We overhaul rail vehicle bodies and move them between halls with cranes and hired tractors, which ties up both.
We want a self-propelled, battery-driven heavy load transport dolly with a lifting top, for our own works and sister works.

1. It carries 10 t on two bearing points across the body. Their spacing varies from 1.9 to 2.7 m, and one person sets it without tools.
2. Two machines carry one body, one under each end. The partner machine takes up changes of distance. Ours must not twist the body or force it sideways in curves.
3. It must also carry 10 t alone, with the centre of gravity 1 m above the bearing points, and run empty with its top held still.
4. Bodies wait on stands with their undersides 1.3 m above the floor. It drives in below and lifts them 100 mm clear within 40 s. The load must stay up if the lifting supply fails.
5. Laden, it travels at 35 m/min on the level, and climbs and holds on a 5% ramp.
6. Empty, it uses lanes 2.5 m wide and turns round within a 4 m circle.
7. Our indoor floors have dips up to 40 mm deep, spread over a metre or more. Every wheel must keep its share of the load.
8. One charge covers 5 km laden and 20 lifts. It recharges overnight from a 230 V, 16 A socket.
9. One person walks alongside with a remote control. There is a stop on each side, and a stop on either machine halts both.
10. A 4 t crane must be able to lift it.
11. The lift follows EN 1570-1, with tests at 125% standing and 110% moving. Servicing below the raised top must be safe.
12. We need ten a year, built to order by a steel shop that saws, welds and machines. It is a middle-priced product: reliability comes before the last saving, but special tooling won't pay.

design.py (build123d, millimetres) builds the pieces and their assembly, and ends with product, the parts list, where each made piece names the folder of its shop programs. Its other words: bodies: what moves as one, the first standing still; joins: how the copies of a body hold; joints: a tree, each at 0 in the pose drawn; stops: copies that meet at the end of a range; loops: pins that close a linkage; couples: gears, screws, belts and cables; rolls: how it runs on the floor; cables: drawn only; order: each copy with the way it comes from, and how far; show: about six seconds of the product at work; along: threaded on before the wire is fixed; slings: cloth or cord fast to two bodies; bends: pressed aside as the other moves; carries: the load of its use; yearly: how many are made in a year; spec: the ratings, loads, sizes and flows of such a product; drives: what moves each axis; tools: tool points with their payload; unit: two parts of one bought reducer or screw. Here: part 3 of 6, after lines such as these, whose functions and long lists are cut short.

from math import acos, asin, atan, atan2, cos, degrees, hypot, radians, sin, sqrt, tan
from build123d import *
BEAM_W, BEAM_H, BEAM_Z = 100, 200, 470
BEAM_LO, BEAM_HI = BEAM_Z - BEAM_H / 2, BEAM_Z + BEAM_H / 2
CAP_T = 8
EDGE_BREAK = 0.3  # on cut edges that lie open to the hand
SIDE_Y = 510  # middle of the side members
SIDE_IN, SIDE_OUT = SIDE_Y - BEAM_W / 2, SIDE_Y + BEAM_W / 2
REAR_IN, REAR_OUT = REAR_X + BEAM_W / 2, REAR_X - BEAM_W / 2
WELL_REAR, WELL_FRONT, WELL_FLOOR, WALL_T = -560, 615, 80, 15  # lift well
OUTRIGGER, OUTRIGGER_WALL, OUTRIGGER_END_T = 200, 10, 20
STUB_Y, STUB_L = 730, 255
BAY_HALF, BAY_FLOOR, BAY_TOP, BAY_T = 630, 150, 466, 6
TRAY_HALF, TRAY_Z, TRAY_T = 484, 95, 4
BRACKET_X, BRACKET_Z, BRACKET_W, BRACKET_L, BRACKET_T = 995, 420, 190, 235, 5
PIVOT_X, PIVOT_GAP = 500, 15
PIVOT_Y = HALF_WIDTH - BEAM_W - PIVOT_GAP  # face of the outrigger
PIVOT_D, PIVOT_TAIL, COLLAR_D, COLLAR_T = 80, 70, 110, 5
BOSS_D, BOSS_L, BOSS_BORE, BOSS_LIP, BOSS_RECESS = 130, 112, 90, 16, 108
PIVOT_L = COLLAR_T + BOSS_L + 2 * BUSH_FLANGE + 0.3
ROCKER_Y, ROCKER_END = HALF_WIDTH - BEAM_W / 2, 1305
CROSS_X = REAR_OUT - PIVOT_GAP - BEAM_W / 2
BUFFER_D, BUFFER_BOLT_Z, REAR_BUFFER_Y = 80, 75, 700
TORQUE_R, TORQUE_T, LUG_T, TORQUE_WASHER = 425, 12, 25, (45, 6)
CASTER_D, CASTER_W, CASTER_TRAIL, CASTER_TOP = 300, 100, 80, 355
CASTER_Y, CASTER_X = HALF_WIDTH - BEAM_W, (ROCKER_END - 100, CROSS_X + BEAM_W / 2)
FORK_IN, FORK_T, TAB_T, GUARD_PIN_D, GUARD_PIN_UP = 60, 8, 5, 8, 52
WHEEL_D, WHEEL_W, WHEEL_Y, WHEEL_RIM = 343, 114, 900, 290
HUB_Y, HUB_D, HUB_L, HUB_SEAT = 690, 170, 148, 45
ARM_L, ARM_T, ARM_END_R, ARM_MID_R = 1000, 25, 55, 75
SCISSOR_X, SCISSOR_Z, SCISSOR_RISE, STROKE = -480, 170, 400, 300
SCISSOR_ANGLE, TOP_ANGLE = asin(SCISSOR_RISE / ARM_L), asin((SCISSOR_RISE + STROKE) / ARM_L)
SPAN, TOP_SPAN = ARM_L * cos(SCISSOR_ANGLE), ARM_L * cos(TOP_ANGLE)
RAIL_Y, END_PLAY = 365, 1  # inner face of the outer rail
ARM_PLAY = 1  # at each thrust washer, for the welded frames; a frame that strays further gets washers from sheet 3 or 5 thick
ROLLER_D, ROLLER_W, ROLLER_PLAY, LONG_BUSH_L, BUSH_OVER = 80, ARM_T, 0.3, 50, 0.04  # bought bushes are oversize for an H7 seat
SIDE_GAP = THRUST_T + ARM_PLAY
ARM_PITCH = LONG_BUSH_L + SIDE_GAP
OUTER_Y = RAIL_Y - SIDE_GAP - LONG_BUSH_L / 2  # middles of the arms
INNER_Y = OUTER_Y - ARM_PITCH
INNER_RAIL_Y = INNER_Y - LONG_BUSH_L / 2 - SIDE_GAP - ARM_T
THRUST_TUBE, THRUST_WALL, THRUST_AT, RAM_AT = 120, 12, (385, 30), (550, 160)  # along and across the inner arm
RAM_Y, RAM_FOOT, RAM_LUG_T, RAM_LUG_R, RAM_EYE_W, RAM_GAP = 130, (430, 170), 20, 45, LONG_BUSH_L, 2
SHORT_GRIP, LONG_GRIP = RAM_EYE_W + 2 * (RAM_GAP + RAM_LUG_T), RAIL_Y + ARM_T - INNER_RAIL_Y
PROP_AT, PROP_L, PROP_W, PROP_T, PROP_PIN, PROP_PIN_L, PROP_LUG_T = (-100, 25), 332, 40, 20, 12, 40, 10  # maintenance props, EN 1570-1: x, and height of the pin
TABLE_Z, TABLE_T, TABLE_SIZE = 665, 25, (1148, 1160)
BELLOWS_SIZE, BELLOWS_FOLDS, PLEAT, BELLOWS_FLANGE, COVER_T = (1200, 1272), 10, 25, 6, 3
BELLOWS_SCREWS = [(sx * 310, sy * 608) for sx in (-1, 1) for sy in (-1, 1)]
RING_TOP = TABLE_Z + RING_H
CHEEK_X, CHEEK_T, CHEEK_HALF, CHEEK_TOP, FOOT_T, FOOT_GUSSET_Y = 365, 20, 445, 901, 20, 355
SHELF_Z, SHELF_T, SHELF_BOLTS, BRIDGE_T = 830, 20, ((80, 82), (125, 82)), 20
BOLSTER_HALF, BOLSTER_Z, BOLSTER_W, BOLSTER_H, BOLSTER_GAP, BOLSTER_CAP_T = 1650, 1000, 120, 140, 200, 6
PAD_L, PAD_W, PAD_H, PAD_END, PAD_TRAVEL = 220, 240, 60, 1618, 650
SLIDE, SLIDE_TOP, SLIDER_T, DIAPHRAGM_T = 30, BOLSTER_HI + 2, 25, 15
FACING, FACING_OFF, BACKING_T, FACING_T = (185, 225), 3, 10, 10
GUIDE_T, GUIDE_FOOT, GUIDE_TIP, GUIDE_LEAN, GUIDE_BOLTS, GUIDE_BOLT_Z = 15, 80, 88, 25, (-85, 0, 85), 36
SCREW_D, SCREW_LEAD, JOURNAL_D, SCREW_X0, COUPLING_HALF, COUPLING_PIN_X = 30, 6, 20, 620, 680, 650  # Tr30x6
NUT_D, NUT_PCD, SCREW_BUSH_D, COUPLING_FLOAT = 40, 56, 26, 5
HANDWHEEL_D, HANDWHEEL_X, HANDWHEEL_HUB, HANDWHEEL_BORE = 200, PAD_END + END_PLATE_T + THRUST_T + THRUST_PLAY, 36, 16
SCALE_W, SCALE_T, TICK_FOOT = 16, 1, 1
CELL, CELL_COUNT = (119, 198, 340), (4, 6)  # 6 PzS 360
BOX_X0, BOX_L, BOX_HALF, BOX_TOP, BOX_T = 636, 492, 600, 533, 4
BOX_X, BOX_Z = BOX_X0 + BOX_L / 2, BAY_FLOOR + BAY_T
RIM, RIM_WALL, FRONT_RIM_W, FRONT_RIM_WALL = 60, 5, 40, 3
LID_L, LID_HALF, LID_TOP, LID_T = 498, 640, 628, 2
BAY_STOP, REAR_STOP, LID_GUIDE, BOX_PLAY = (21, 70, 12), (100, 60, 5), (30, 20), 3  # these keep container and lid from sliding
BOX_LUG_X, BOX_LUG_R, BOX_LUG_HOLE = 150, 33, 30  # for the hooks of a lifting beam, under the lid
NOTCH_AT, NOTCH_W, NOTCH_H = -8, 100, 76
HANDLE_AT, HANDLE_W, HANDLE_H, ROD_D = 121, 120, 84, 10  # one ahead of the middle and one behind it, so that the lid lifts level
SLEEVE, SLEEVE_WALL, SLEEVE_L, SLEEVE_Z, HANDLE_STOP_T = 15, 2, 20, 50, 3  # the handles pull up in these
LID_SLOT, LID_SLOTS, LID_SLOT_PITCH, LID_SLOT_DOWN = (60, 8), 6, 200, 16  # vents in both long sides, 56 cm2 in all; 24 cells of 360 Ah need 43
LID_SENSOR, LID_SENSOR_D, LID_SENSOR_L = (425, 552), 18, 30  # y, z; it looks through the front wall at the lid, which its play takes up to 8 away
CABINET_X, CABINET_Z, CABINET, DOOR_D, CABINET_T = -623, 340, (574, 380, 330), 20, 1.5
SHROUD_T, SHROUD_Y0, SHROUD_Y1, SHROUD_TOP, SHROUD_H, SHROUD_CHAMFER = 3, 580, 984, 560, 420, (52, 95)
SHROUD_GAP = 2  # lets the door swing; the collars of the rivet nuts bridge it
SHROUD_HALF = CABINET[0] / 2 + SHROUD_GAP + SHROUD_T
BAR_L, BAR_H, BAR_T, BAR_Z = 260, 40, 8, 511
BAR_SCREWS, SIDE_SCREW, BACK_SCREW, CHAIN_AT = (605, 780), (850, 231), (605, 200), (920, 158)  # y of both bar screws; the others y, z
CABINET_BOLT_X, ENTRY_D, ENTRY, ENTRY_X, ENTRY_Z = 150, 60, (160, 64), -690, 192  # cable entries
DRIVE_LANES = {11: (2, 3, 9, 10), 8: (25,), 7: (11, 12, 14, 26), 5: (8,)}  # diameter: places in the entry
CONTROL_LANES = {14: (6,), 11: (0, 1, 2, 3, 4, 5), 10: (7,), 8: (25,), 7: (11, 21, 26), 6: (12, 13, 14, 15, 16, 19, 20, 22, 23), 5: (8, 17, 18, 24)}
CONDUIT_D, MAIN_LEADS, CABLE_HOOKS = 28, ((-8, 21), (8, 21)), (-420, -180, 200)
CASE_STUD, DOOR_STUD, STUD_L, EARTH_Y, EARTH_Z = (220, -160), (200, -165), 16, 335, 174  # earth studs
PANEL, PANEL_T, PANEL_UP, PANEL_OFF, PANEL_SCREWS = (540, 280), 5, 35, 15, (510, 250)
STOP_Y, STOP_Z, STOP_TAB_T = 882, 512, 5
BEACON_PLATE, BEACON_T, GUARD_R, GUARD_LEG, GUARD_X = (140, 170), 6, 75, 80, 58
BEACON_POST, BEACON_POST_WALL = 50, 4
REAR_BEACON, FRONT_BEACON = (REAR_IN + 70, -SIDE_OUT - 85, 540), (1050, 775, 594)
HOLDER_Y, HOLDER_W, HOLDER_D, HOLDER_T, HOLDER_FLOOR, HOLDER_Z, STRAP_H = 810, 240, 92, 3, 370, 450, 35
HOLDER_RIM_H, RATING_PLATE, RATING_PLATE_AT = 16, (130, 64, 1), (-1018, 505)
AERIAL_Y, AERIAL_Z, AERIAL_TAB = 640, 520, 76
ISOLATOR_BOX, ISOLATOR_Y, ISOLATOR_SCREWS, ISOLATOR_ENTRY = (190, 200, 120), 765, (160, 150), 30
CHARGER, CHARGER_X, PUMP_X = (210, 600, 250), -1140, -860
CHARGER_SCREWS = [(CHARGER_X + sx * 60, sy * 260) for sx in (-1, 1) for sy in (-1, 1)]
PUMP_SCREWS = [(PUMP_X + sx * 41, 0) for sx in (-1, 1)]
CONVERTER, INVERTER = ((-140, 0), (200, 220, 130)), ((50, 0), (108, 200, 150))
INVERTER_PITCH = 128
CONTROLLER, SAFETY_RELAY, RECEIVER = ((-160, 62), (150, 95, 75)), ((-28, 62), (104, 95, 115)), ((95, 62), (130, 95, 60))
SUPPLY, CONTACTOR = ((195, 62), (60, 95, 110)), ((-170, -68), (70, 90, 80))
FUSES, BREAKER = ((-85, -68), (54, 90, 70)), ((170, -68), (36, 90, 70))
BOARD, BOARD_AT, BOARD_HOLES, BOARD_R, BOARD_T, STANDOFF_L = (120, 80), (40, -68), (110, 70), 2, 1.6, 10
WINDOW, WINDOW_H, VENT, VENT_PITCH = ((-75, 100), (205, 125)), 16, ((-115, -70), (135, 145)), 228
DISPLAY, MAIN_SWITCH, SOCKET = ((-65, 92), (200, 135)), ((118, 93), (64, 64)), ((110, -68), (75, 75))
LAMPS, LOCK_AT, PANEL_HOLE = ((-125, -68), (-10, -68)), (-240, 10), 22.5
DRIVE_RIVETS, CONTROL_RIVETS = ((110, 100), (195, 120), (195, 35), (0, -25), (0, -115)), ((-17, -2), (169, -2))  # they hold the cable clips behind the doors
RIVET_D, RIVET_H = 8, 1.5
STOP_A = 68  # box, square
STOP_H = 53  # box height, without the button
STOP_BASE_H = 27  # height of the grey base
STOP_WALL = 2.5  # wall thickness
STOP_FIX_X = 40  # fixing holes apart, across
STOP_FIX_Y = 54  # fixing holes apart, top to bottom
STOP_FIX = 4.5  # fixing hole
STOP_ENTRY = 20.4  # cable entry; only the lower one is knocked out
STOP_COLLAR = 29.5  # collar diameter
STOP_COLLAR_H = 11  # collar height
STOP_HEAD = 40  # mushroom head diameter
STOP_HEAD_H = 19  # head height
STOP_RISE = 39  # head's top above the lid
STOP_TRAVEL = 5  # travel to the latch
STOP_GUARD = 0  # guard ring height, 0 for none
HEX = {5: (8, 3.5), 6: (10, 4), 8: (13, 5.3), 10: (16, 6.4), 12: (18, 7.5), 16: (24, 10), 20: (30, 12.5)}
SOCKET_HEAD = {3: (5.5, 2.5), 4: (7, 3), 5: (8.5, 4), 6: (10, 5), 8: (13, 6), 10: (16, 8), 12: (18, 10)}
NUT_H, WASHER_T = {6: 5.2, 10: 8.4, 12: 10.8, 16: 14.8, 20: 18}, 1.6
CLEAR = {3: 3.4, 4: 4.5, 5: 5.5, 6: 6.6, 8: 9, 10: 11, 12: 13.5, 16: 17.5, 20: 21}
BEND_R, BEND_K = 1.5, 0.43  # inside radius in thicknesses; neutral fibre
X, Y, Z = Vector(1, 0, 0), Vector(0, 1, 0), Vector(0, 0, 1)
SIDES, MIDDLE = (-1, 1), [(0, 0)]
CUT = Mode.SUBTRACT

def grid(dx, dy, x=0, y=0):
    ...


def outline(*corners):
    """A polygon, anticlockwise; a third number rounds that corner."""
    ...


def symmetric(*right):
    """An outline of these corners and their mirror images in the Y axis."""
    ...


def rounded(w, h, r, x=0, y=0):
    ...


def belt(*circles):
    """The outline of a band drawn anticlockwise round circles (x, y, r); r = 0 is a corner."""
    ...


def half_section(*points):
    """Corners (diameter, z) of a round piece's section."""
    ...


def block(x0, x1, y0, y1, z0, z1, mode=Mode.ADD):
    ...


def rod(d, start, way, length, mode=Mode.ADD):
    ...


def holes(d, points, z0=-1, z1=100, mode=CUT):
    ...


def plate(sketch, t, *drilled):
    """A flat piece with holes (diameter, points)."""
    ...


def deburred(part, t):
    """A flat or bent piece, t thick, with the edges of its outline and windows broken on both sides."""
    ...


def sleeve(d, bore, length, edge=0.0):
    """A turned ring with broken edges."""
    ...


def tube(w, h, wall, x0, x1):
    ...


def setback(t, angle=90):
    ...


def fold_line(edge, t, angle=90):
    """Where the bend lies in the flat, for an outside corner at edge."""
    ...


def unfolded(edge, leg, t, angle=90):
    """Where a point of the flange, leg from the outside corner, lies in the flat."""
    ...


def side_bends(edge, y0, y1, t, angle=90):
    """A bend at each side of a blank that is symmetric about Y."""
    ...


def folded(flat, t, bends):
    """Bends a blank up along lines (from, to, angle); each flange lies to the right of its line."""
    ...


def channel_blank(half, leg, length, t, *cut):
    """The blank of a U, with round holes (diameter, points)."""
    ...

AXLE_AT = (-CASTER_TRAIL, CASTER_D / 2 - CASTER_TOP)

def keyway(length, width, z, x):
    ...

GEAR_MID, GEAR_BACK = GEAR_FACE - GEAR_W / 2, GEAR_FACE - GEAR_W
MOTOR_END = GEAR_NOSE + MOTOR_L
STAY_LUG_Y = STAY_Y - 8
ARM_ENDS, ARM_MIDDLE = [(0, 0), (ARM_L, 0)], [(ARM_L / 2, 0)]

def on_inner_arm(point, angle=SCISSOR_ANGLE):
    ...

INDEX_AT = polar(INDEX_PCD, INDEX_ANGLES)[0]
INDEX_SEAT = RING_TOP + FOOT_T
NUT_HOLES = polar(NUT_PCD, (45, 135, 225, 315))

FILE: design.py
def guide_blank():
    tip = unfolded(GUIDE_FOOT, GUIDE_TIP, GUIDE_T, GUIDE_LEAN)
    return outline((0, -PAD_W / 2), (tip, -PAD_W / 2, 8), (tip, PAD_W / 2, 8), (0, PAD_W / 2)), GUIDE_T, side_bends(GUIDE_FOOT, -PAD_W / 2, PAD_W / 2, GUIDE_T, GUIDE_LEAN)[:1]


GUIDE_HOLES = [(GUIDE_BOLT_Z - 1, y) for y in GUIDE_BOLTS]


def make_guide():
    with BuildPart() as guide:
        add(deburred(folded(*guide_blank()), GUIDE_T))
        holes(CLEAR[10], GUIDE_HOLES, -1, GUIDE_T + 1)
    return guide.part


SCALE_L = PAD_TRAVEL + 20
TICKS = [(10 + k, 10 if k % 50 == 0 else 5) for k in range(0, PAD_TRAVEL + 1, 10)]  # place, length


def make_scale():
    with BuildPart() as scale_strip:
        block(0, SCALE_L, 0, SCALE_W, 0, SCALE_T)
        chamfer(scale_strip.edges().filter_by(Plane.XY), EDGE_BREAK)
        with BuildSketch(Plane.XY.offset(SCALE_T)):
            for x, length in TICKS:
                with Locations((x, TICK_FOOT + length / 2)):
                    Rectangle(0.3, length)
        extrude(amount=-0.3, mode=CUT)
    return scale_strip.part


def lead_screw(root, end):
    """z is the distance from the bolster's middle. Each screw is held both ways in its own end plate."""
    shoulder, journal = PAD_END - 3.2, JOURNAL_D - 0.05
    with BuildPart() as screw:
        revolve(half_section((0, SCREW_X0), (JOURNAL_D - 0.3, SCREW_X0), (JOURNAL_D - 0.3, root), (SCREW_D, root), (SCREW_D, shoulder), (journal, shoulder), (journal, HANDWHEEL_X), (0, HANDWHEEL_X)), Axis.Z)
        if end > HANDWHEEL_X:
            rod(HANDWHEEL_BORE - 0.02, (0, 0, HANDWHEEL_X), Z, end - HANDWHEEL_X)
        holes(6, MIDDLE, end - 18, end)
    return screw.part


HANDWHEEL_KEY = (25, 5, HANDWHEEL_X + HANDWHEEL_HUB / 2, HANDWHEEL_BORE / 2 - 3)
SCREW_TIP = HANDWHEEL_X + HANDWHEEL_HUB - 1


def make_right_screw():
    with BuildPart() as screw:
        add(lead_screw(COUPLING_HALF, SCREW_TIP))
        rod(6, (-SCREW_D, 0, COUPLING_PIN_X), X, 2 * SCREW_D, CUT)
        extrude(keyway(*HANDWHEEL_KEY), amount=5, mode=CUT)
    return screw.part


def make_left_screw():
    """Its pin slides in a slot, so the coupling carries torque only, at any length of the welded bolster."""
    with BuildPart() as screw:
        add(lead_screw(COUPLING_HALF + COUPLING_FLOAT, HANDWHEEL_X))
        extrude(keyway(6 + 2 * COUPLING_FLOAT, 6.05, COUPLING_PIN_X, 0), amount=SCREW_D, both=True, mode=CUT)
    return screw.part


def make_lead_nut():
    with BuildPart() as nut:
        revolve(half_section((SCREW_D + 0.1, -10), (72, -10), (72, 0), (NUT_D - 0.05, 0), (NUT_D - 0.05, 45), (SCREW_D + 0.1, 45)), Axis.Z)
        holes(CLEAR[6], NUT_HOLES, -10, 0)
    return nut.part


def make_coupling_tube():
    with BuildPart() as coupling:
        rod(SCREW_D, (-COUPLING_HALF, 0, 0), X, 2 * COUPLING_HALF)
        rod(JOURNAL_D, (-COUPLING_HALF, 0, 0), X, 2 * COUPLING_HALF, CUT)
        holes(6, [(s * COUPLING_PIN_X, 0) for s in SIDES], -SCREW_D, SCREW_D)
    return coupling.part


def make_coupling_pin():
    return sleeve(6, 3.6, SCREW_D)


def make_handwheel_key():
    with BuildPart() as key:
        extrude(keyway(*HANDWHEEL_KEY), amount=5)
    return key.part


def make_handwheel():
    r = HANDWHEEL_D / 2
    with BuildPart() as wheel:
        revolve(Plane.XZ * rounded(22, 32, 8, r - 11, 38), Axis.Z)
        rod(44, (0, 0, 0), Z, HANDWHEEL_HUB)
        spoke = outline((15, 10), (r - 15, 27), (r - 15, 43), (15, 30))
        for turn in (25, 205):
            extrude(Rot(0, 0, turn) * (Plane.XZ * spoke), amount=17, both=True)
        grip = Vector(cos(radians(25)), sin(radians(25)), 0)
        rod(20, grip * 22 + Z * 47, grip, r - 38)  # the handle, folded in
        holes(HANDWHEEL_BORE, MIDDLE, 0, HANDWHEEL_HUB)
        block(0, HANDWHEEL_BORE / 2 + 2.3, -2.5, 2.5, 0, HANDWHEEL_HUB, CUT)
    return wheel.part


def make_handwheel_washer():
    return sleeve(24, 6.4, 2)


# ---------------------------------------------------------------- battery
def battery_box_blank():
    return channel_blank(BOX_L / 2, BOX_TOP - BOX_Z, 2 * (BOX_HALF - BOX_T), BOX_T)


def make_battery_box():
    return folded(*battery_box_blank())


def make_box_end():
    r, half, high = (BEND_R + 1) * BOX_T, BOX_L / 2, BOX_TOP - BOX_Z
    a, b, top = BOX_LUG_X + BOX_LUG_R, BOX_LUG_X - BOX_LUG_R, high + 2 * BOX_LUG_R
    shape = symmetric((half, 0, r), (half, high), (a, high, 8), (a, top, BOX_LUG_R - 3), (b, top, BOX_LUG_R - 3), (b, high, 8))
    return plate(shape, BOX_T, (BOX_LUG_HOLE, [(s * BOX_LUG_X, high + BOX_LUG_R) for s in SIDES]))


def make_side_rim():
    with BuildPart() as rim:
        block(-BOX_L / 2, BOX_L / 2, -RIM / 2, RIM / 2, 0, RIM)
        block(-BOX_L / 2, BOX_L / 2, RIM_WALL - RIM / 2, RIM / 2 - RIM_WALL, RIM_WALL, RIM, CUT)
    return rim.part


FRONT_RIM_HALF = BOX_HALF + RIM - COVER_T


def make_front_rim():
    return tube(FRONT_RIM_W, RIM, FRONT_RIM_WALL, -FRONT_RIM_HALF, FRONT_RIM_HALF)


def make_rim_cap():
    return plate(rounded(FRONT_RIM_W, RIM, 6), COVER_T)


def make_bay_stop():
    """It stands edge-on to the container, and its slope leads that in; its heel is clipped for the bay's bend."""
    foot, high, t = BAY_STOP
    heel = BEND_R * BAY_T
    return plate(outline((0, 0), (foot - heel, 0), (foot, heel), (foot, high), (foot - heel, high), (0, high / 2)), t)


def make_rear_stop():
    length, high, t = REAR_STOP
    return plate(symmetric((length / 2, 0), (length / 2, high, 5)), t)


def make_lid_guide():
    return sleeve(LID_GUIDE[0], 0, LID_GUIDE[1])


def make_cell():
    with BuildPart() as cell:
        Box(CELL[0] - 0.4, CELL[1] - 0.4, CELL[2], align=(Align.CENTER, Align.CENTER, Align.MIN))
        chamfer(cell.edges().group_by(Axis.Z)[0], 3)
        holes(26, [(0, -60), (0, 60)], CELL[2], CELL[2] + 18, Mode.ADD)  # poles
        holes(36, MIDDLE, CELL[2], CELL[2] + 12, Mode.ADD)  # filler plug
    return cell.part


def lid_blank():
    """The lid lies on its top; the notch for the battery lead is at +y. It is lifted off for charging, so that the cells gas freely."""
    t, depth = LID_T, LID_TOP - BOX_TOP
    a, b = LID_L / 2 - setback(t), LID_HALF - setback(t)
    tip, line = unfolded(LID_HALF, depth, t), fold_line(LID_HALF, t)
    with BuildSketch() as flat:
        Rectangle(2 * unfolded(LID_L / 2, depth, t), 2 * b)
        Rectangle(2 * a, 2 * tip)
        with Locations((NOTCH_AT, tip)):
            RectangleRounded(NOTCH_W, 2 * NOTCH_H, 12, mode=CUT)
        with GridLocations(2 * unfolded(LID_L / 2, LID_SLOT_DOWN, t), LID_SLOT_PITCH, 2, LID_SLOTS):
            SlotOverall(*LID_SLOT, rotation=90, mode=CUT)
    return flat.sketch, t, side_bends(LID_L / 2, -b, b, t) + [((a, line), (-a, line), 90), ((-a, -line), (a, -line), 90)]


def make_lid():
    with BuildPart() as lid:
        add(folded(*lid_blank()))
        chamfer(lid.edges().group_by(Axis.Z)[-1].filter_by(lambda edge: edge.length > 2 * LID_T), EDGE_BREAK)  # the rim
    return lid.part


def make_edge_trim():
    with BuildPart() as trim:
        extrude(rounded(NOTCH_W + 12, 2 * NOTCH_H + 12, 18), amount=3, both=True)
        extrude(rounded(NOTCH_W - 4, 2 * NOTCH_H - 4, 10), amount=3, both=True, mode=CUT)
        extrude(rounded(NOTCH_W + 20, 2 * NOTCH_H + 20, 12) - rounded(NOTCH_W, 2 * NOTCH_H, 12), amount=LID_T / 2, both=True, mode=CUT)
        block(-NOTCH_W, NOTCH_W, -2 * NOTCH_H, 0, -4, 4, CUT)
    return trim.part


HANDLE_R = 16


def bent_rod(width, height, r):
    """A U of rod that stands on its ends; the sizes are those of its middle line."""
    half = width / 2
    with BuildPart() as hoop:
        with BuildLine(Plane.XZ):
            Line((-half, 0), (-half, height - r))
            if r < half:
                RadiusArc((-half, height - r), (r - half, height), r)
                Line((r - half, height), (half - r, height))
                RadiusArc((half - r, height), (half, height - r), r)
            else:
                ThreePointArc((-half, height - r), (0, height), (half, height - r))
            Line((half, height - r), (half, 0))
        with BuildSketch():
            with Locations((-half, 0)):
                Circle(ROD_D / 2)
        sweep()
    return hoop.part


def make_lid_handle():
    return bent_rod(HANDLE_W, HANDLE_H, HANDLE_R)


def make_handle_sleeve():
    return tube(SLEEVE, SLEEVE, SLEEVE_WALL, 0, SLEEVE_L)


def make_handle_stop():
    return sleeve(SLEEVE - 1, 0, HANDLE_STOP_T)


def make_lid_sensor():
    """Its face is flush with the front of the wall; z points back into the lift well."""
    with BuildPart() as sensor:
        rod(LID_SENSOR_D, (0, 0, 0), -Z, WALL_T)
        with BuildSketch():
            RegularPolygon(12, 6, major_radius=False)
        extrude(amount=4)
        rod(LID_SENSOR_D - 1, (0, 0, 0), Z, LID_SENSOR_L)
    return sensor.part


# ---------------------------------------------------------------- cabinets; x to the right seen from outside, y up, z outward
def shroud_blank(hand):
    """The shroud lies on its top, y outward from its back; the bar's side is at hand * x."""
    t, depth, (cy, cz) = SHROUD_T, SHROUD_Y1 - SHROUD_Y0, SHROUD_CHAMFER
    down = lambda z: unfolded(SHROUD_HALF, SHROUD_TOP - z, t)
    foot = down(SHROUD_TOP - SHROUD_H)
    right = [(foot, 0), (foot, depth - cy), (foot - cz, depth)]
    with BuildSketch() as flat:
        add(symmetric(*right))
        for d, side, points in ((CLEAR[8], hand, [(y, BAR_Z) for y in BAR_SCREWS] + [SIDE_SCREW]), (CLEAR[8], -hand, [BACK_SCREW]), (CLEAR[6], -hand, [CHAIN_AT])):
            with Locations(*[(side * down(z), y - SHROUD_Y0) for y, z in points]):
                Circle(d / 2, mode=CUT)
    return flat.sketch, t, side_bends(SHROUD_HALF, 0, depth, t)


def make_right_shroud():
    return deburred(folded(*shroud_blank(1)), SHROUD_T)


def make_left_shroud():
    return deburred(folded(*shroud_blank(-1)), SHROUD_T)


def cabinet_nuts(hand):
    """Mouth and direction of the M8 rivet nuts that the shroud is screwed to."""
    sides = [(hand, y, BAR_Z) for y in BAR_SCREWS] + [(hand, *SIDE_SCREW), (-hand, *BACK_SCREW)]
    return [(Vector(s * (CABINET[0] / 2 + SHROUD_GAP), z - CABINET_Z, y - SIDE_OUT), -s * X) for s, y, z in sides]


PANEL_HOLES = grid(*PANEL_SCREWS, 0, PANEL_UP)
CABINET_HOLES = [(s * CABINET_BOLT_X, BEAM_Z - CABINET_Z) for s in SIDES]


def cabinet(hand):
    (w, h, d), t = CABINET, CABINET_T
    with BuildPart() as case:
        extrude(rounded(w, h, 3), amount=d)
        block(t - w / 2, w / 2 - t, t - h / 2, h / 2 - t, t, d, CUT)
        holes(14, PANEL_HOLES, t, PANEL_OFF, Mode.ADD)
        holes(6, PANEL_HOLES, t, PANEL_OFF)
        holes(CLEAR[8], CABINET_HOLES, 0, t)
        holes(5, [CASE_STUD], t, t + STUD_L, Mode.ADD)
        extrude(rounded(*ENTRY, 8, hand * (ENTRY_X - CABINET_X), ENTRY_Z - CABINET_Z), amount=t, mode=CUT)
        for mouth, way in cabinet_nuts(hand):
            rod(13, mouth, way, 14)
            rod(8, mouth, way, 14, CUT)
    return case.part


def make_drive_cabinet():
    return cabinet(1)


def make_control_cabinet():
    return cabinet(-1)


VENTS = [((VENT[0][0] + k * VENT_PITCH, VENT[0][1]), VENT[1]) for k in range(2)]
DRIVE_DOOR, CONTROL_DOOR, BEZEL_THREAD = [WINDOW, *VENTS], [DISPLAY, MAIN_SWITCH, SOCKET], 9.2

def bezel_holes(size, at=(0, 0)):
    return grid(size[0] - 12, size[1] - 12, *at)


def door(devices, round_holes, rivets):
    (w, h, _), t = CABINET, CABINET_T
    with BuildPart() as leaf:
        extrude(rounded(w - 1, h, 3), amount=-DOOR_D)
        block(t + 0.5 - w / 2, w / 2 - t - 0.5, t - h / 2, h / 2 - t, -DOOR_D, -t, CUT)
        for at, size in devices:
            extrude(rounded(size[0] - 25, size[1] - 25, 1, *at), amount=-t, mode=CUT)
            holes(CLEAR[4], bezel_holes(size, at), -t, 0)
        holes(PANEL_HOLE, round_holes, -t, 0)
        holes(5, [DOOR_STUD], -t - STUD_L, -t, Mode.ADD)
        holes(RIVET_D, rivets, 0, RIVET_H, Mode.ADD)
    return leaf.part


def make_drive_door():
    return door(DRIVE_DOOR, [LOCK_AT], DRIVE_RIVETS)


def make_control_door():
    return door(CONTROL_DOOR, [LOCK_AT, *LAMPS], CONTROL_RIVETS)


def bezel(size, high, deep, r=5):
    """A door device: bezel in front, body behind, screwed from the back."""
    with BuildPart() as device:
        extrude(rounded(*size, r), amount=high)
        fillet(device.edges().group_by(Axis.Z)[-1], 2)
        extrude(rounded(size[0] - 26, size[1] - 26, 1), amount=-deep)
        holes(4, bezel_holes(size), 0, BEZEL_THREAD)
    return device.part


def make_window():
    w, h = WINDOW[1]
    with BuildPart() as window:
        add(bezel(WINDOW[1], WINDOW_H, 60))
        extrude(Plane.XY.offset(4) * rounded(w - 36, h - 36, 3), amount=12, mode=CUT)
        block(-35, 35, -23, 23, 4, 14)  # battery monitor
        add(make_window_flap().moved(Pos(0, 0, WINDOW_H)), mode=CUT)
    return window.part


def make_window_flap():
    w, h = WINDOW[1]
    with BuildPart() as flap:
        extrude(rounded(w - 14, h - 14, 6), amount=12)
        fillet(flap.edges().group_by(Axis.Z)[-1], 4)
        extrude(rounded(w - 18, h - 18, 5), amount=-3)
        extrude(Plane.XY.offset(-3) * rounded(w - 16, h - 16, 6), amount=-2)  # snaps into the frame
        extrude(Plane.XY.offset(-5) * rounded(w - 22, h - 22, 4), amount=14, mode=CUT)
    return flap.part


def make_vent():
    w, h = VENT[1]
    with BuildPart() as vent:
        add(bezel(VENT[1], 16, 55, 8))
        with Locations((0, 0, 12)):
            with GridLocations(0, 10, 1, 11):
                Box(w - 30, 5, 16, mode=CUT)
        holes(w - 35, MIDDLE, -55, 6)
        block(-w / 2 + 15, w / 2 - 15, -4, 4, -55, -50)
        holes(44, MIDDLE, -50, -20, Mode.ADD)  # fan
    return vent.part


def make_display():
    w, h = DISPLAY[1]
    with BuildPart() as display:
        add(bezel(DISPLAY[1], 10, 35))
        extrude(Plane.XY.offset(8.5) * rounded(w - 44, h - 46, 1), amount=2, mode=CUT)
    return display.part


def make_main_switch():
    with BuildPart() as switch:
        add(bezel(MAIN_SWITCH[1], 10, 70, 3))
        rod(40, (0, 0, 10), Z, 8)
        extrude(Plane.XY.offset(18) * rounded(13, 52, 5, 0, -5), amount=18)
    return switch.part


def make_charging_socket():
    with BuildPart() as socket:
        add(bezel(SOCKET[1], 10, 30, 8))
        rod(56, (0, 0, 10), Z, 26)
        extrude(Plane.XY.offset(36) * rounded(60, 62, 14), amount=8)
        rod(12, (-22, 31, 36), X, 44)
        block(-9, 9, -42, -28, 38, 44)
    return socket.part


def make_lamp():
    with BuildPart() as lamp:
        revolve(half_section((0, -45), (20, -45), (20, -14), (22, -14), (22, 0), (30, 0), (30, 5), (26, 11), (14, 13), (0, 13)), Axis.Z)
    return lamp.part


def make_door_lock():
    with BuildPart() as lock:
        extrude(rounded(28, 44, 5), amount=6)
        rod(22, (0, 0, 0), -Z, 18)
        holes(17, MIDDLE, 1, 6)
        rod(7, (0, 0, 1), Z, 4)
    return lock.part


def make_panel_nut():
    with BuildPart() as nut:
        with BuildSketch():
            RegularPolygon(13.5, 6, major_radius=False)
            Circle(11, mode=CUT)
        extrude(amount=5)
    return nut.part


INVERTERS = [((INVERTER[0][0] + k * INVERTER_PITCH, INVERTER[0][1]), INVERTER[1]) for k in range(2)]
DRIVE_UNITS, CONTROL_UNITS = [CONVERTER, *INVERTERS], [CONTROLLER, SAFETY_RELAY, RECEIVER, SUPPLY, CONTACTOR, FUSES, BREAKER]
BOARD_POSTS = grid(*BOARD_HOLES, *BOARD_AT)


def ear_holes(size, at=(0, 0)):
    return [(at[0], at[1] + s * (size[1] / 2 + 7)) for s in SIDES]


def unit_holes(units):
    return [point for at, size in units for point in ear_holes(size, at)]


def mounting_plate(units, *drilled):
    return plate(rounded(*PANEL, 5), PANEL_T, (CLEAR[6], grid(*PANEL_SCREWS)), (5, unit_holes(units)), *drilled)


def make_drive_panel():
    return mounting_plate(DRIVE_UNITS)


def make_control_panel():
    return mounting_plate(CONTROL_UNITS, (3, BOARD_POSTS))


def terminal_row(size, row):
    w, h, _ = size
    return [(x, row * (h / 2 - 8)) for x in range(8 - w // 2, w // 2 - 4, 14)]


def wall_unit(size, fins=0):
    """A case with two fixing ears, a terminal row at top and bottom and, if it runs hot, a finned back."""
    w, h, d = size
    with BuildPart() as unit:
        add(plate(rounded(w, h + 28, 3), 3, (CLEAR[5], ear_holes(size))))
        extrude(rounded(w, h, 3), amount=d)
        for s in SIDES:
            block(-w / 2, w / 2, s * (h / 2 - 16), s * h / 2, d - 20, d, CUT)
            holes(5, terminal_row(size, s), d - 25, d)
        if fins:
            with Locations((0, 0, 28)):
                with GridLocations(w / (fins + 1), 0, fins, 1):
                    Box(w / (fins + 1) - 3, h, 40, mode=CUT)
    return unit.part


def power_studs(size):
    return grid(36, size[1] - 36)


def power_unit(size):
    """A case with two fixing ears, four M8 studs for cable lugs and two small terminals."""
    w, h, d = size
    with BuildPart() as unit:
        add(plate(rounded(w, h + 28, 3), 3, (CLEAR[5], ear_holes(size))))
        extrude(rounded(w, h, 3), amount=d - 20)
        holes(8, power_studs(size), d - 20, d, Mode.ADD)
        holes(5, [(s * 7, 0) for s in SIDES], d - 25, d)
    return unit.part


def make_converter():
    return wall_unit(CONVERTER[1], 12)


def make_inverter():
    return wall_unit(INVERTER[1], 7)


def make_controller():
    return wall_unit(CONTROLLER[1])


def make_safety_relay():
    return wall_unit(SAFETY_RELAY[1])


def make_receiver():
    return wall_unit(RECEIVER[1])


def make_control_supply():
    return wall_unit(SUPPLY[1])


def make_contactor():
    return power_unit(CONTACTOR[1])


def make_fuse_block():
    return wall_unit(FUSES[1])


def make_mains_breaker():
    return wall_unit(BREAKER[1])


def lane_offset(k):
    """The k-th place in the cable entries, which lie in line across the trolley."""
    return (k % 9 - 4) * 16, (k // 9 - 1) * 18


def entry_ring(t, high):
    """Rubber that fills an entry and grips a wall, t thick, from both sides."""
    w, h = ENTRY
    extrude(rounded(w, h, 8), amount=t)
    extrude(Plane.XY.offset(t) * rounded(w + 12, h + 12, 14), amount=high)
    extrude(rounded(w + 1.6, h + 1.6, 8.8), amount=-2)


def cable_entry(hand, lanes):
    with BuildPart() as entry:
        entry_ring(CABINET_T, 8)
        for d, places in lanes.items():
            holes(d, [(hand * x, y) for x, y in map(lane_offset, places)], -2, 10)
    return entry.part


def make_drive_entry():
    return cable_entry(1, DRIVE_LANES)


def make_control_entry():
    return cable_entry(-1, CONTROL_LANES)


def make_tray_grommet():
    with BuildPart() as grommet:
        entry_ring(TRAY_T, 2)
        extrude(rounded(ENTRY[0] - 5, ENTRY[1] - 5, 5.5), amount=10, both=True, mode=CUT)
    return grommet.part


def round_grommet(t, *cut):
    with BuildPart() as grommet:
        revolve(half_section((0, -2), (ENTRY_D + 1.6, -2), (ENTRY_D + 1.6, 0), (ENTRY_D, 0), (ENTRY_D, t), (ENTRY_D + 10, t), (ENTRY_D + 10, t + 4), (0, t + 4)), Axis.Z)
        for d, points in cut:
            holes(d, points, -2, t + 4)
    return grommet.part


def make_isolator_grommet():
    return round_grommet(BRACKET_T + CABINET_T, (CONDUIT_D, MIDDLE), (11, MAIN_LEADS))


def make_beacon_grommet():
    return round_grommet(BRACKET_T, (6, [(0, FRONT_BEACON[1] - ISOLATOR_Y)]))


def make_output_board():
    return plate(rounded(*BOARD, BOARD_R), BOARD_T, (3.2, grid(*BOARD_HOLES)))


def make_standoff():
    with BuildPart() as post:
        with BuildSketch():
            RegularPolygon(2.75, 6, major_radius=False)
        extrude(amount=STANDOFF_L)
        rod(3, (0, 0, 0), -Z, 6)
        holes(3, MIDDLE, STANDOFF_L - 7, STANDOFF_L)
    return post.part


STOP_HOLES = [(s * STOP_FIX_X / 2, s * STOP_FIX_Y / 2) for s in SIDES]


def make_stop_tab():
    return plate(rounded(STOP_A + 2, STOP_A + 2, 2), STOP_TAB_T, (4, STOP_HOLES))


def make_stop_base():
    with BuildPart() as base:
        with BuildSketch():
            RectangleRounded(STOP_A, STOP_A, 5)
        extrude(amount=STOP_BASE_H)
        with BuildSketch(Plane.XY.offset(STOP_WALL)):
            RectangleRounded(STOP_A - 2 * STOP_WALL, STOP_A - 2 * STOP_WALL, 5 - STOP_WALL / 2)
        extrude(amount=STOP_BASE_H, mode=Mode.SUBTRACT)
        with GridLocations(STOP_FIX_X, STOP_FIX_Y, 2, 2):
            Cylinder(STOP_FIX / 2, 4 * STOP_WALL, mode=Mode.SUBTRACT)
        rod(STOP_ENTRY, (0, 0, STOP_BASE_H / 2), -Y, STOP_A, CUT)
    return base.part


def make_stop_lid():
    with BuildPart() as lid:
        with BuildSketch(Plane.XY.offset(STOP_BASE_H)):
            RectangleRounded(STOP_A, STOP_A, 5)
        extrude(amount=STOP_H - STOP_BASE_H)
        fillet(lid.edges().group_by(Axis.Z)[-1], 2)
        with BuildSketch(Plane.XY.offset(STOP_BASE_H)):
            RectangleRounded(STOP_A - 2 * STOP_WALL, STOP_A - 2 * STOP_WALL, 5 - STOP_WALL / 2)
        extrude(amount=STOP_H - STOP_BASE_H - STOP_WALL, mode=Mode.SUBTRACT)
        if STOP_GUARD:  # ring with two gaps for the fingers that turn the head
            with Locations((0, 0, STOP_H - 0.5)):
                Cylinder(STOP_HEAD / 2 + 12, STOP_GUARD + 0.5, align=(Align.CENTER, Align.CENTER, Align.MIN))
            with Locations((0, 0, STOP_H)):
                Cylinder(STOP_HEAD / 2 + 9, STOP_GUARD, align=(Align.CENTER, Align.CENTER, Align.MIN), mode=Mode.SUBTRACT)
            with Locations((0, 0, STOP_H + 0.65 * STOP_GUARD)):
                Box(2 * STOP_A, 0.8 * STOP_HEAD, STOP_GUARD, mode=Mode.SUBTRACT)
        with Locations((0, 0, STOP_H)):
            Cylinder(11.1, 4 * STOP_WALL, mode=Mode.SUBTRACT)
            with GridLocations(STOP_A - 13, STOP_A - 13, 2, 2):  # sunk lid screws
                Cylinder(3, 3, mode=Mode.SUBTRACT)
    return lid.part


def make_stop_collar():
    with BuildPart() as collar:
        with Locations((0, 0, STOP_H)):
            Cylinder(STOP_COLLAR / 2, STOP_COLLAR_H, align=(Align.CENTER, Align.CENTER, Align.MIN))
        fillet(collar.edges().group_by(Axis.Z)[-1], 1.2)
        with Locations((0, 0, STOP_H - 10)):
            Cylinder(11, 10, align=(Align.CENTER, Align.CENTER, Align.MIN))
        with Locations((0, 0, STOP_H - 9)):  # fixing ring under the lid
            Cylinder(14.5, 9 - STOP_WALL, align=(Align.CENTER, Align.CENTER, Align.MIN))
        with Locations((0, 0, STOP_H + STOP_COLLAR_H)):
            Cylinder(9.15, 2 * STOP_TRAVEL + 2, mode=Mode.SUBTRACT)
    return collar.part


def make_stop_head():
    top = STOP_H + STOP_RISE
    with BuildPart() as head:
        with Locations((0, 0, top - STOP_HEAD_H / 2)):
            Cylinder(STOP_HEAD / 2, STOP_HEAD_H)
        fillet(head.edges().group_by(Axis.Z)[-1], 0.5 * STOP_HEAD_H)
        fillet(head.edges().group_by(Axis.Z)[0], 1.5)
        with Locations((0, 0, STOP_H + STOP_COLLAR_H - 0.8)):
            Cylinder(9, STOP_RISE - STOP_COLLAR_H - 2, align=(Align.CENTER, Align.CENTER, Align.MIN))
        with BuildSketch(Plane.XY.offset(top)):  # arrows that show the way to turn
            for a in (0, 120, 240):
                SlotArc(CenterArc((0, 0), 0.19 * STOP_HEAD, a, 60), 0.035 * STOP_HEAD)
                with Locations(Location((0.19 * STOP_HEAD * cos(radians(a)), 0.19 * STOP_HEAD * sin(radians(a)), 0), (0, 0, a + 30))):
                    RegularPolygon(0.07 * STOP_HEAD, 3)
        extrude(amount=-0.7, mode=Mode.SUBTRACT)
    return head.part


def make_stop_gland():
    with BuildPart() as gland:
        rod(STOP_ENTRY, (0, 0, 0), -Z, 8)
        add(hexagon(16, 6))
        revolve(half_section((0, 6), (22, 6), (22, 18), (14, 24), (0, 24)), Axis.Z)
        holes(7, MIDDLE, -8, 24)
    return gland.part


BEACON_HOLES = [(0, s * 56) for s in SIDES]


def make_beacon_plate():
    return plate(rounded(*BEACON_PLATE, 3), BEACON_T, (5, BEACON_HOLES))


def make_beacon_post():
    return tube(BEACON_POST, BEACON_POST, BEACON_POST_WALL, 0, FRONT_BEACON[2] - BRACKET_Z)


def make_beacon_hoop():
    return bent_rod(2 * GUARD_R, GUARD_LEG + GUARD_R, GUARD_R)


def make_beacon_base():
    with BuildPart() as base:
        add(plate(belt((0, -56, 9), (0, 0, 49), (0, 56, 9), (0, 0, 49)), 5, (CLEAR[5], BEACON_HOLES)))
        revolve(half_section((0, 0), (96, 0), (96, 34), (90, 36), (90, 46), (78, 46), (78, 42), (82, 42), (82, 38), (70, 38), (70, 46), (40, 46), (40, 85), (0, 85)), Axis.Z)
        rod(18, (0, 0, 18), -X, 66)  # gland
    return base.part


def make_beacon_dome():
    with BuildPart() as dome:
        rod(78, (0, 0, 38), Z, 78)
        fillet(dome.edges().group_by(Axis.Z)[-1], 34)
        rod(82, (0, 0, 38), Z, 4)  # bayonet rim
        rod(70, (0, 0, 38), Z, 52, CUT)
    return dome.part


def holder_strap_blank(height=STRAP_H):
    return channel_blank(HOLDER_W / 2, HOLDER_D, height, HOLDER_T)


def make_holder_strap():
    return folded(*holder_strap_blank())


def make_holder_rim():
    return folded(*holder_strap_blank(HOLDER_RIM_H))


def make_holder_floor():
    return plate(rounded(HOLDER_D - HOLDER_T, HOLDER_W - 2 * HOLDER_T, 8), HOLDER_T)


def make_holder_stay():
    return plate(rounded(STRAP_H, HOLDER_Z + 20 - HOLDER_FLOOR, 1, 0, (HOLDER_Z + 20 - HOLDER_FLOOR) / 2), HOLDER_T)


def make_transmitter():
    with BuildPart() as body:
        extrude(rounded(80, 210, 14), amount=120)
        fillet(body.edges().group_by(Axis.Z)[0], 10)
    return body.part


def make_transmitter_guard():
    with BuildPart() as guard:
        extrude(Plane.XY.offset(120) * rounded(84, 220, 14), amount=18)
        for s in SIDES:
            extrude(Plane.YZ * outline(*[(s * y, z) for y, z in ((70, 138), (108, 138), (128, 190), (108, 190))][::s]), amount=40, both=True)
            block(-28, 28, s * 60, s * 130, 138, 176, CUT)
            rod(34, (0, s * 42, 138), Z, 16)  # joysticks
            rod(12, (0, s * 42, 138), Z, 48)
    return guard.part


def make_transmitter_stop():
    with BuildPart() as button:
        rod(30, (0, 0, 150), Z, 12)
        fillet(button.edges().group_by(Axis.Z)[-1], 5)
        rod(20, (0, 0, 138), Z, 12)
    return button.part


AERIAL_HOLES = [(0, s * 22) for s in SIDES]


def make_aerial_tab():
    return plate(rounded(AERIAL_TAB, AERIAL_TAB, 6), HOLDER_T, (CLEAR[4], AERIAL_HOLES), (12, MIDDLE))


def make_aerial():
    with BuildPart() as aerial:
        rod(50, (0, 0, 0), Z, 44)
        fillet(aerial.edges().group_by(Axis.Z)[-1], 23)
        rod(74, (0, 0, 0), Z, 9)
        holes(4, AERIAL_HOLES, 0, 10)
    return aerial.part


CHAIN_WIRE, CHAIN_PITCH, CHAIN_W = 3, 26, 13


def make_static_chain():
    """Six links hang from the origin, and three trail along the floor."""
    r = (CHAIN_W - CHAIN_WIRE) / 2
    side, step = (CHAIN_PITCH + CHAIN_WIRE) / 2 - r, CHAIN_PITCH - 0.6
    with BuildPart() as link:
        with BuildLine(Plane.XZ):
            Line((-r, 0), (-r, side))
            ThreePointArc((-r, side), (0, side + r), (r, side))
            Line((r, side), (r, -side))
            ThreePointArc((r, -side), (0, -side - r), (-r, -side))
            Line((-r, -side), (-r, 0))
        with BuildSketch():
            with Locations((-r, 0)):
                Circle(CHAIN_WIRE / 2)
        sweep()
    hanging = [Location((0, 0, -CHAIN_PITCH / 2 - k * step), (0, 0, 90 * (k % 2))) for k in range(6)]
    trailing = [Location((9.5 + k * step, 0, -6 * step - 2), (0, 90, 90 * (k % 2))) for k in range(3)]
    return Part([place * link.part.solid() for place in hanging + trailing])


ISOLATOR_HOLES = grid(*ISOLATOR_SCREWS)
FUSE_AT, FUSE_SIZE = (-52, 0), (70, 96, 55)


def make_isolator_box():
    w, d, h = ISOLATOR_BOX
    with BuildPart() as box:
        extrude(rounded(w, d, 4), amount=h - DOOR_D)
        extrude(Plane.XY.offset(CABINET_T) * rounded(w - 3, d - 3, 3), amount=h, mode=CUT)
        holes(14, ISOLATOR_HOLES, 0, 12, Mode.ADD)
        holes(6, ISOLATOR_HOLES)
        holes(12, ear_holes(FUSE_SIZE, FUSE_AT), 0, 10, Mode.ADD)
        holes(5, ear_holes(FUSE_SIZE, FUSE_AT), CABINET_T, 10)
        holes(ENTRY_D, [(ISOLATOR_ENTRY, 0)])
    return box.part


def make_isolator_lid():
    w, d, _ = ISOLATOR_BOX
    with BuildPart() as lid:
        extrude(rounded(w, d, 4), amount=DOOR_D)
        fillet(lid.edges().group_by(Axis.Z)[-1], 3)
        extrude(rounded(w - 3, d - 3, 3), amount=DOOR_D - 3, mode=CUT)
        extrude(Plane.XY.offset(DOOR_D) * rounded(28, 50, 3, 62, 10), amount=7)  # lock
        holes(18, [(62, 16)], DOOR_D + 2, DOOR_D + 7)
    return lid.part


def make_main_fuse():
    return power_unit(FUSE_SIZE)


def make_charger():
    d, w, h = CHARGER
    with BuildPart() as charger:
        block(-d / 2, d / 2, -w / 2, w / 2, 0, h)
        block(12 - d / 2, 14 - d / 2, -w / 2, w / 2, 0, h, CUT)  # the cover's seam
        block(-d / 2, 20 - d / 2, 3 - w / 2, w / 2 - 3, 3, h - 3)
        with Locations((d / 2, 0, h / 2)):
            with GridLocations(0, 24, 1, 16):
                Box(20, 10, h - 80, mode=CUT)
        holes(8, [(x - CHARGER_X, y) for x, y in CHARGER_SCREWS], 0, 16)
    return charger.part


PUMP_AXIS, PUMP_FLANGE, PUMP_FLANGE_T = 95, 136, 8
PUMP_FLANGE_HOLES = grid(116, 116)


def pump_flange():
    return plate(rounded(PUMP_FLANGE, PUMP_FLANGE, 8), PUMP_FLANGE_T, (CLEAR[6], PUMP_FLANGE_HOLES))


def make_pump_block():
    with BuildPart() as manifold:
        block(-70, 70, -45, 45, 0, 165)
        holes(10, [(x - PUMP_X, y) for x, y in PUMP_SCREWS], 0, 22)
        for x, z in PUMP_FLANGE_HOLES:
            rod(6, (x, -45, PUMP_AXIS + z), Y, 90, CUT)
        holes(38, [(-30, 0)], 165, 225, Mode.ADD)  # lowering valve
        holes(24, [(35, 0)], 165, 200, Mode.ADD)  # relief valve
    return manifold.part


def make_pump_motor():
    with BuildPart() as motor:
        add(pump_flange())
        rod(128, (0, 0, 0), Z, 230)
        block(-25, 25, -110, -55, 135, 195)  # starter relay
    return motor.part


def make_oil_tank():
    with BuildPart() as tank:
        rod(175, (0, 0, 50), Z, 290)
        fillet(tank.edges(), 20)
        rod(120, (0, 0, 0), Z, 50)
        add(pump_flange())
        rod(36, (0, 75, 100), Y, 35)  # breather
    return tank.part


# ---------------------------------------------------------------- standard fasteners
def hexagon(d, height):
    with BuildPart() as head:
        with BuildSketch():
            RegularPolygon(HEX[d][0] / 2, 6, major_radius=False)
        extrude(amount=height)
        flats, edge = HEX[d][0], 0.06 * HEX[d][0]
        revolve(half_section((0, 0), (flats, 0), (1.2 * flats, edge), (1.2 * flats, height - edge), (flats, height), (0, height)), Axis.Z, mode=Mode.INTERSECT)
    return head.part


def make_hex_bolt(d, length):
    with BuildPart() as bolt:
        add(hexagon(d, HEX[d][1]))
        rod(d, (0, 0, 0), -Z, length)
    return bolt.part


def key_socket(d, z, depth):
    with BuildSketch(Plane.XY.offset(z - depth)) as socket:
        RegularPolygon(SOCKET_HEAD[d][1] / 2, 6, major_radius=False)
    return socket.sketch


def make_cap_screw(d, length):
    with BuildPart() as screw:
        rod(SOCKET_HEAD[d][0], (0, 0, 0), Z, d)
        rod(d, (0, 0, 0), -Z, length)
        extrude(key_socket(d, d, d / 2), amount=d, mode=CUT)
    return screw.part


def make_set_screw():
    with BuildPart() as screw:
        rod(4, (0, 0, 0), -Z, 10)
        with BuildSketch():
            RegularPolygon(1, 6, major_radius=False)
        extrude(amount=-2.5, mode=CUT)
    return screw.part


def make_nut(d):
    with BuildPart() as nut:
        add(hexagon(d, NUT_H[d]))
        holes(d, MIDDLE)
    return nut.part


def make_lock_nut(d):
    flats, high = HEX[d][0], NUT_H[d]
    with BuildPart() as nut:
        add(make_nut(d))
        revolve(half_section((d, high), (0.94 * flats, high), (0.94 * flats, 1.2 * high), (0.8 * flats, high * 4 / 3), (d, high * 4 / 3)), Axis.Z)
    return nut.part


def make_washer(d):
    return sleeve(2 * d, d + 0.4, WASHER_T)


# ---------------------------------------------------------------- places
def at(origin, x=X, z=Z):
    return Plane(origin, x_dir=x, z_dir=z).location


def standing(middle, way, t):
    """An upright plate, t thick, whose x runs along way and whose middle plane passes through middle."""
    normal = Vector(way).cross(Z).normalized()
    return at(Vector(middle) - normal * t / 2, way, normal)


def facing(origin, way):
    """A round piece or a screw whose z points along way."""
    return Plane(origin, z_dir=way).location


def on_pin(point, y, side, way=1):
    """On the pin through point (x, z), y out from the middle, looking outward (1) or inward (-1)."""
    return at((point[0], side * y, point[1]), X, way * side * Y)


def spots(place, points, z, turn=Rot()):
    return [place * Pos(x, y, z) * turn for x, y in points]


FLIP, ORIGIN = Rot(180, 0, 0), Pos()
ENDS = [Rot(0, 0, 0), Rot(0, 0, 180)]
PIVOTS = [at((PIVOT_X, s * PIVOT_Y, BEAM_Z), X, s * Y) for s in SIDES] + [at((REAR_OUT, 0, BEAM_Z), Y, -X)]
BOSS_AT = (PIVOT_L + COLLAR_T - BOSS_L) / 2
BOSSES = [at((p * Pos(0, 0, BOSS_AT)).position, -Z, out) for p, out in zip(PIVOTS, (-Y, Y, -X))]
STUB_CAPS = [at((PIVOT_X + OUTRIGGER / 2 + STUB_L, s * STUB_Y, BEAM_Z), Y, X) for s in SIDES]
SWIVELS = [Vector(x, s * CASTER_Y, CASTER_TOP) for x in CASTER_X for s in SIDES]
SEATS = [at(p, way) for p, way in zip(SWIVELS, (-X, X, Y, Y))]
CASTER_AXLES = [p + Vector(AXLE_AT[0], 0, AXLE_AT[1]) for p in SWIVELS]
TAB_OUT = FORK_IN + FORK_T + TAB_T
BUFFERS = [at((ROCKER_END + CAP_T, s * ROCKER_Y, BEAM_Z), -Y) for s in SIDES] + [at((CROSS_X - BEAM_W / 2, s * REAR_BUFFER_Y, BEAM_Z), Y) for s in SIDES]
DRIVES = [at((0, s * HUB_Y, WHEEL_D / 2), X, s * Y) for s in SIDES]
BEARINGS = [d * place for d in DRIVES for place in (Pos(0, 0, HUB_L - HUB_SEAT), Pos(0, 0, HUB_SEAT) * FLIP)]
TORQUE_SEATS = [d * Pos(TORQUE_R, 0, STAY_LUG_Y + LUG_T - HUB_Y) for d in DRIVES]
MOTOR_BACKS = [d * at((MOTOR_END, 0, GEAR_MID), Y, X) for d in DRIVES]
RISING, FALLING = (Vector(cos(SCISSOR_ANGLE), 0, s * sin(SCISSOR_ANGLE)) for s in (1, -1))
LOW_PIN, HIGH_PIN = (SCISSOR_X, SCISSOR_Z), (SCISSOR_X, SCISSOR_Z + SCISSOR_RISE)
LOW_ROLLER, HIGH_ROLLER = (SCISSOR_X + SPAN, LOW_PIN[1]), (SCISSOR_X + SPAN, HIGH_PIN[1])
MIDDLE_PIN, RAM_PIN = on_inner_arm(ARM_MIDDLE[0]), on_inner_arm(RAM_AT)
INNER_ENDS, OUTER_ENDS = [LOW_PIN, HIGH_ROLLER], [HIGH_PIN, LOW_ROLLER]
THRUST_PLACE = on_inner_arm(THRUST_AT)
RAM_WAY = Vector(RAM_PIN[0] - RAM_FOOT[0], 0, RAM_PIN[1] - RAM_FOOT[1]).normalized()
RAMS = [at((RAM_FOOT[0], s * RAM_Y, RAM_FOOT[1]), RAM_WAY, Y.cross(RAM_WAY)) for s in SIDES]
LUG_YS = [s * RAM_Y + k * (SHORT_GRIP - RAM_LUG_T) / 2 for s in SIDES for k in SIDES]
RAIL_YS = [s * (y + ARM_T / 2) for y in (RAIL_Y, INNER_RAIL_Y) for s in SIDES]
LONG_PINS = [on_pin(p, RAIL_Y + ARM_T, s, -1) for p in INNER_ENDS + OUTER_ENDS for s in SIDES] + [on_pin(MIDDLE_PIN, RAIL_Y, s, -1) for s in SIDES]
SHORT_PINS = [on_pin(p, RAM_Y - SHORT_GRIP / 2, s) for p in (RAM_FOOT, RAM_PIN) for s in SIDES]
PIN_ENDS = [p * Pos(0, 0, grip) for pins, grip in ((LONG_PINS, LONG_GRIP), (SHORT_PINS, SHORT_GRIP)) for p in pins]
KEPT_PINS = LONG_PINS[0:2] + LONG_PINS[4:6] + SHORT_PINS
INNER_BOSS, OUTER_BOSS = INNER_Y - LONG_BUSH_L / 2, OUTER_Y - LONG_BUSH_L / 2
SHORT_BOSSES = [on_pin(p, y, s) for y, points in ((INNER_BOSS, INNER_ENDS), (OUTER_BOSS, OUTER_ENDS + [MIDDLE_PIN])) for p in points for s in SIDES]
ARM_BOSSES = [on_pin(MIDDLE_PIN, INNER_BOSS - ARM_PITCH, s) for s in SIDES]
SPACERS = [on_pin(p, y, s) for y, points in ((INNER_BOSS + LONG_BUSH_L, INNER_ENDS), (INNER_BOSS, OUTER_ENDS)) for p in points for s in SIDES]
THRUST_WASHERS = [on_pin(p, y + ARM_PLAY / 2, s) for p in INNER_ENDS + OUTER_ENDS + [MIDDLE_PIN] for s in SIDES
                  for y in (OUTER_BOSS + LONG_BUSH_L, INNER_BOSS + LONG_BUSH_L if p == MIDDLE_PIN else INNER_BOSS - SIDE_GAP)]  # each floats in its gap
LIFT_BUSHES = SHORT_BOSSES + [p * Pos(0, 0, z) for p in ARM_BOSSES for z in (0, ARM_PITCH)] + [on_pin(p, RAM_Y - RAM_EYE_W / 2, s) for p in (RAM_FOOT, RAM_PIN) for s in SIDES]
ROLLERS = [on_pin(p, y, s) for p in (HIGH_ROLLER, LOW_ROLLER) for s in SIDES for y in (RAIL_Y, INNER_RAIL_Y)]
PROPS = [Vector(PROP_AT[0], s * SIDE_Y, BEAM_HI + COVER_T + PROP_AT[1]) for s in SIDES]
BELLOWS_SEATS = spots(ORIGIN, BELLOWS_SCREWS, BEAM_HI, FLIP) + spots(ORIGIN, BELLOWS_SCREWS, TABLE_Z + COVER_T)
ENCODER_SEAT = Pos(0, 0, TABLE_Z - TABLE_T)
FEET = [e * place for e in ENDS for place in (Pos(0, 0, RING_TOP), Pos(0, 0, RING_TOP + FOOT_T) * FLIP)]
INDEX = Pos(*INDEX_AT, INDEX_SEAT)
SHELVES = [e * Pos(CHEEK_X + CHEEK_T, 0, SHELF_Z) for e in ENDS]
PAD_X, PAD_TOP = PAD_END - PAD_L / 2, SLIDE_TOP + PAD_H
BACKINGS = [e * Pos(PAD_X - FACING_OFF, 0, PAD_TOP) for e in ENDS]
GUIDES = [e * at((PAD_END, 0, SLIDE_TOP + 1), Z, X) for e in ENDS]
NUTS = [e * at((PAD_END - PAD_L, 0, BOLSTER_Z), Y, X) for e in ENDS]
END_PLATES = [e * at((PAD_END, 0, BOLSTER_Z), Y, X) for e in ENDS]
SPINDLE = at((0, 0, BOLSTER_Z), Z, X)
SPINDLE_ENDS = [e * SPINDLE * Pos(0, 0, x) for e, x in zip(ENDS, (HANDWHEEL_X + HANDWHEEL_HUB, HANDWHEEL_X))]
LID_X = BOX_X0 + BOX_L + LID_T - LID_L / 2
BAY_STOPS = [standing((BOX_X + k * 150, s * (BOX_HALF + BOX_PLAY), BOX_Z), s * Y, BAY_STOP[2]) for s in SIDES for k in SIDES]
BAY_STOPS += [standing((BOX_X0 + BOX_L + BOX_PLAY, s * 400, BOX_Z), X, BAY_STOP[2]) for s in SIDES]
LID_INSET = LID_T + BOX_PLAY + LID_GUIDE[0] / 2
HANDLES = [Pos(LID_X - s * HANDLE_AT, s * (LID_HALF + SLEEVE / 2), BOX_TOP) for s in SIDES]
HANDLE_LEGS = [p * Pos(s * HANDLE_W / 2, 0) for p in HANDLES for s in SIDES]
CELLS = [(BOX_X + (i - (CELL_COUNT[0] - 1) / 2) * CELL[0], (j - (CELL_COUNT[1] - 1) / 2) * CELL[1]) for i in range(CELL_COUNT[0]) for j in range(CELL_COUNT[1])]
CABINETS = [at((CABINET_X, s * SIDE_OUT, CABINET_Z), -s * X, s * Y) for s in SIDES]
DOORS = [c * Pos(0, 0, CABINET[2] + DOOR_D) for c in CABINETS]
PANELS = [c * Pos(0, PANEL_UP, PANEL_OFF) for c in CABINETS]
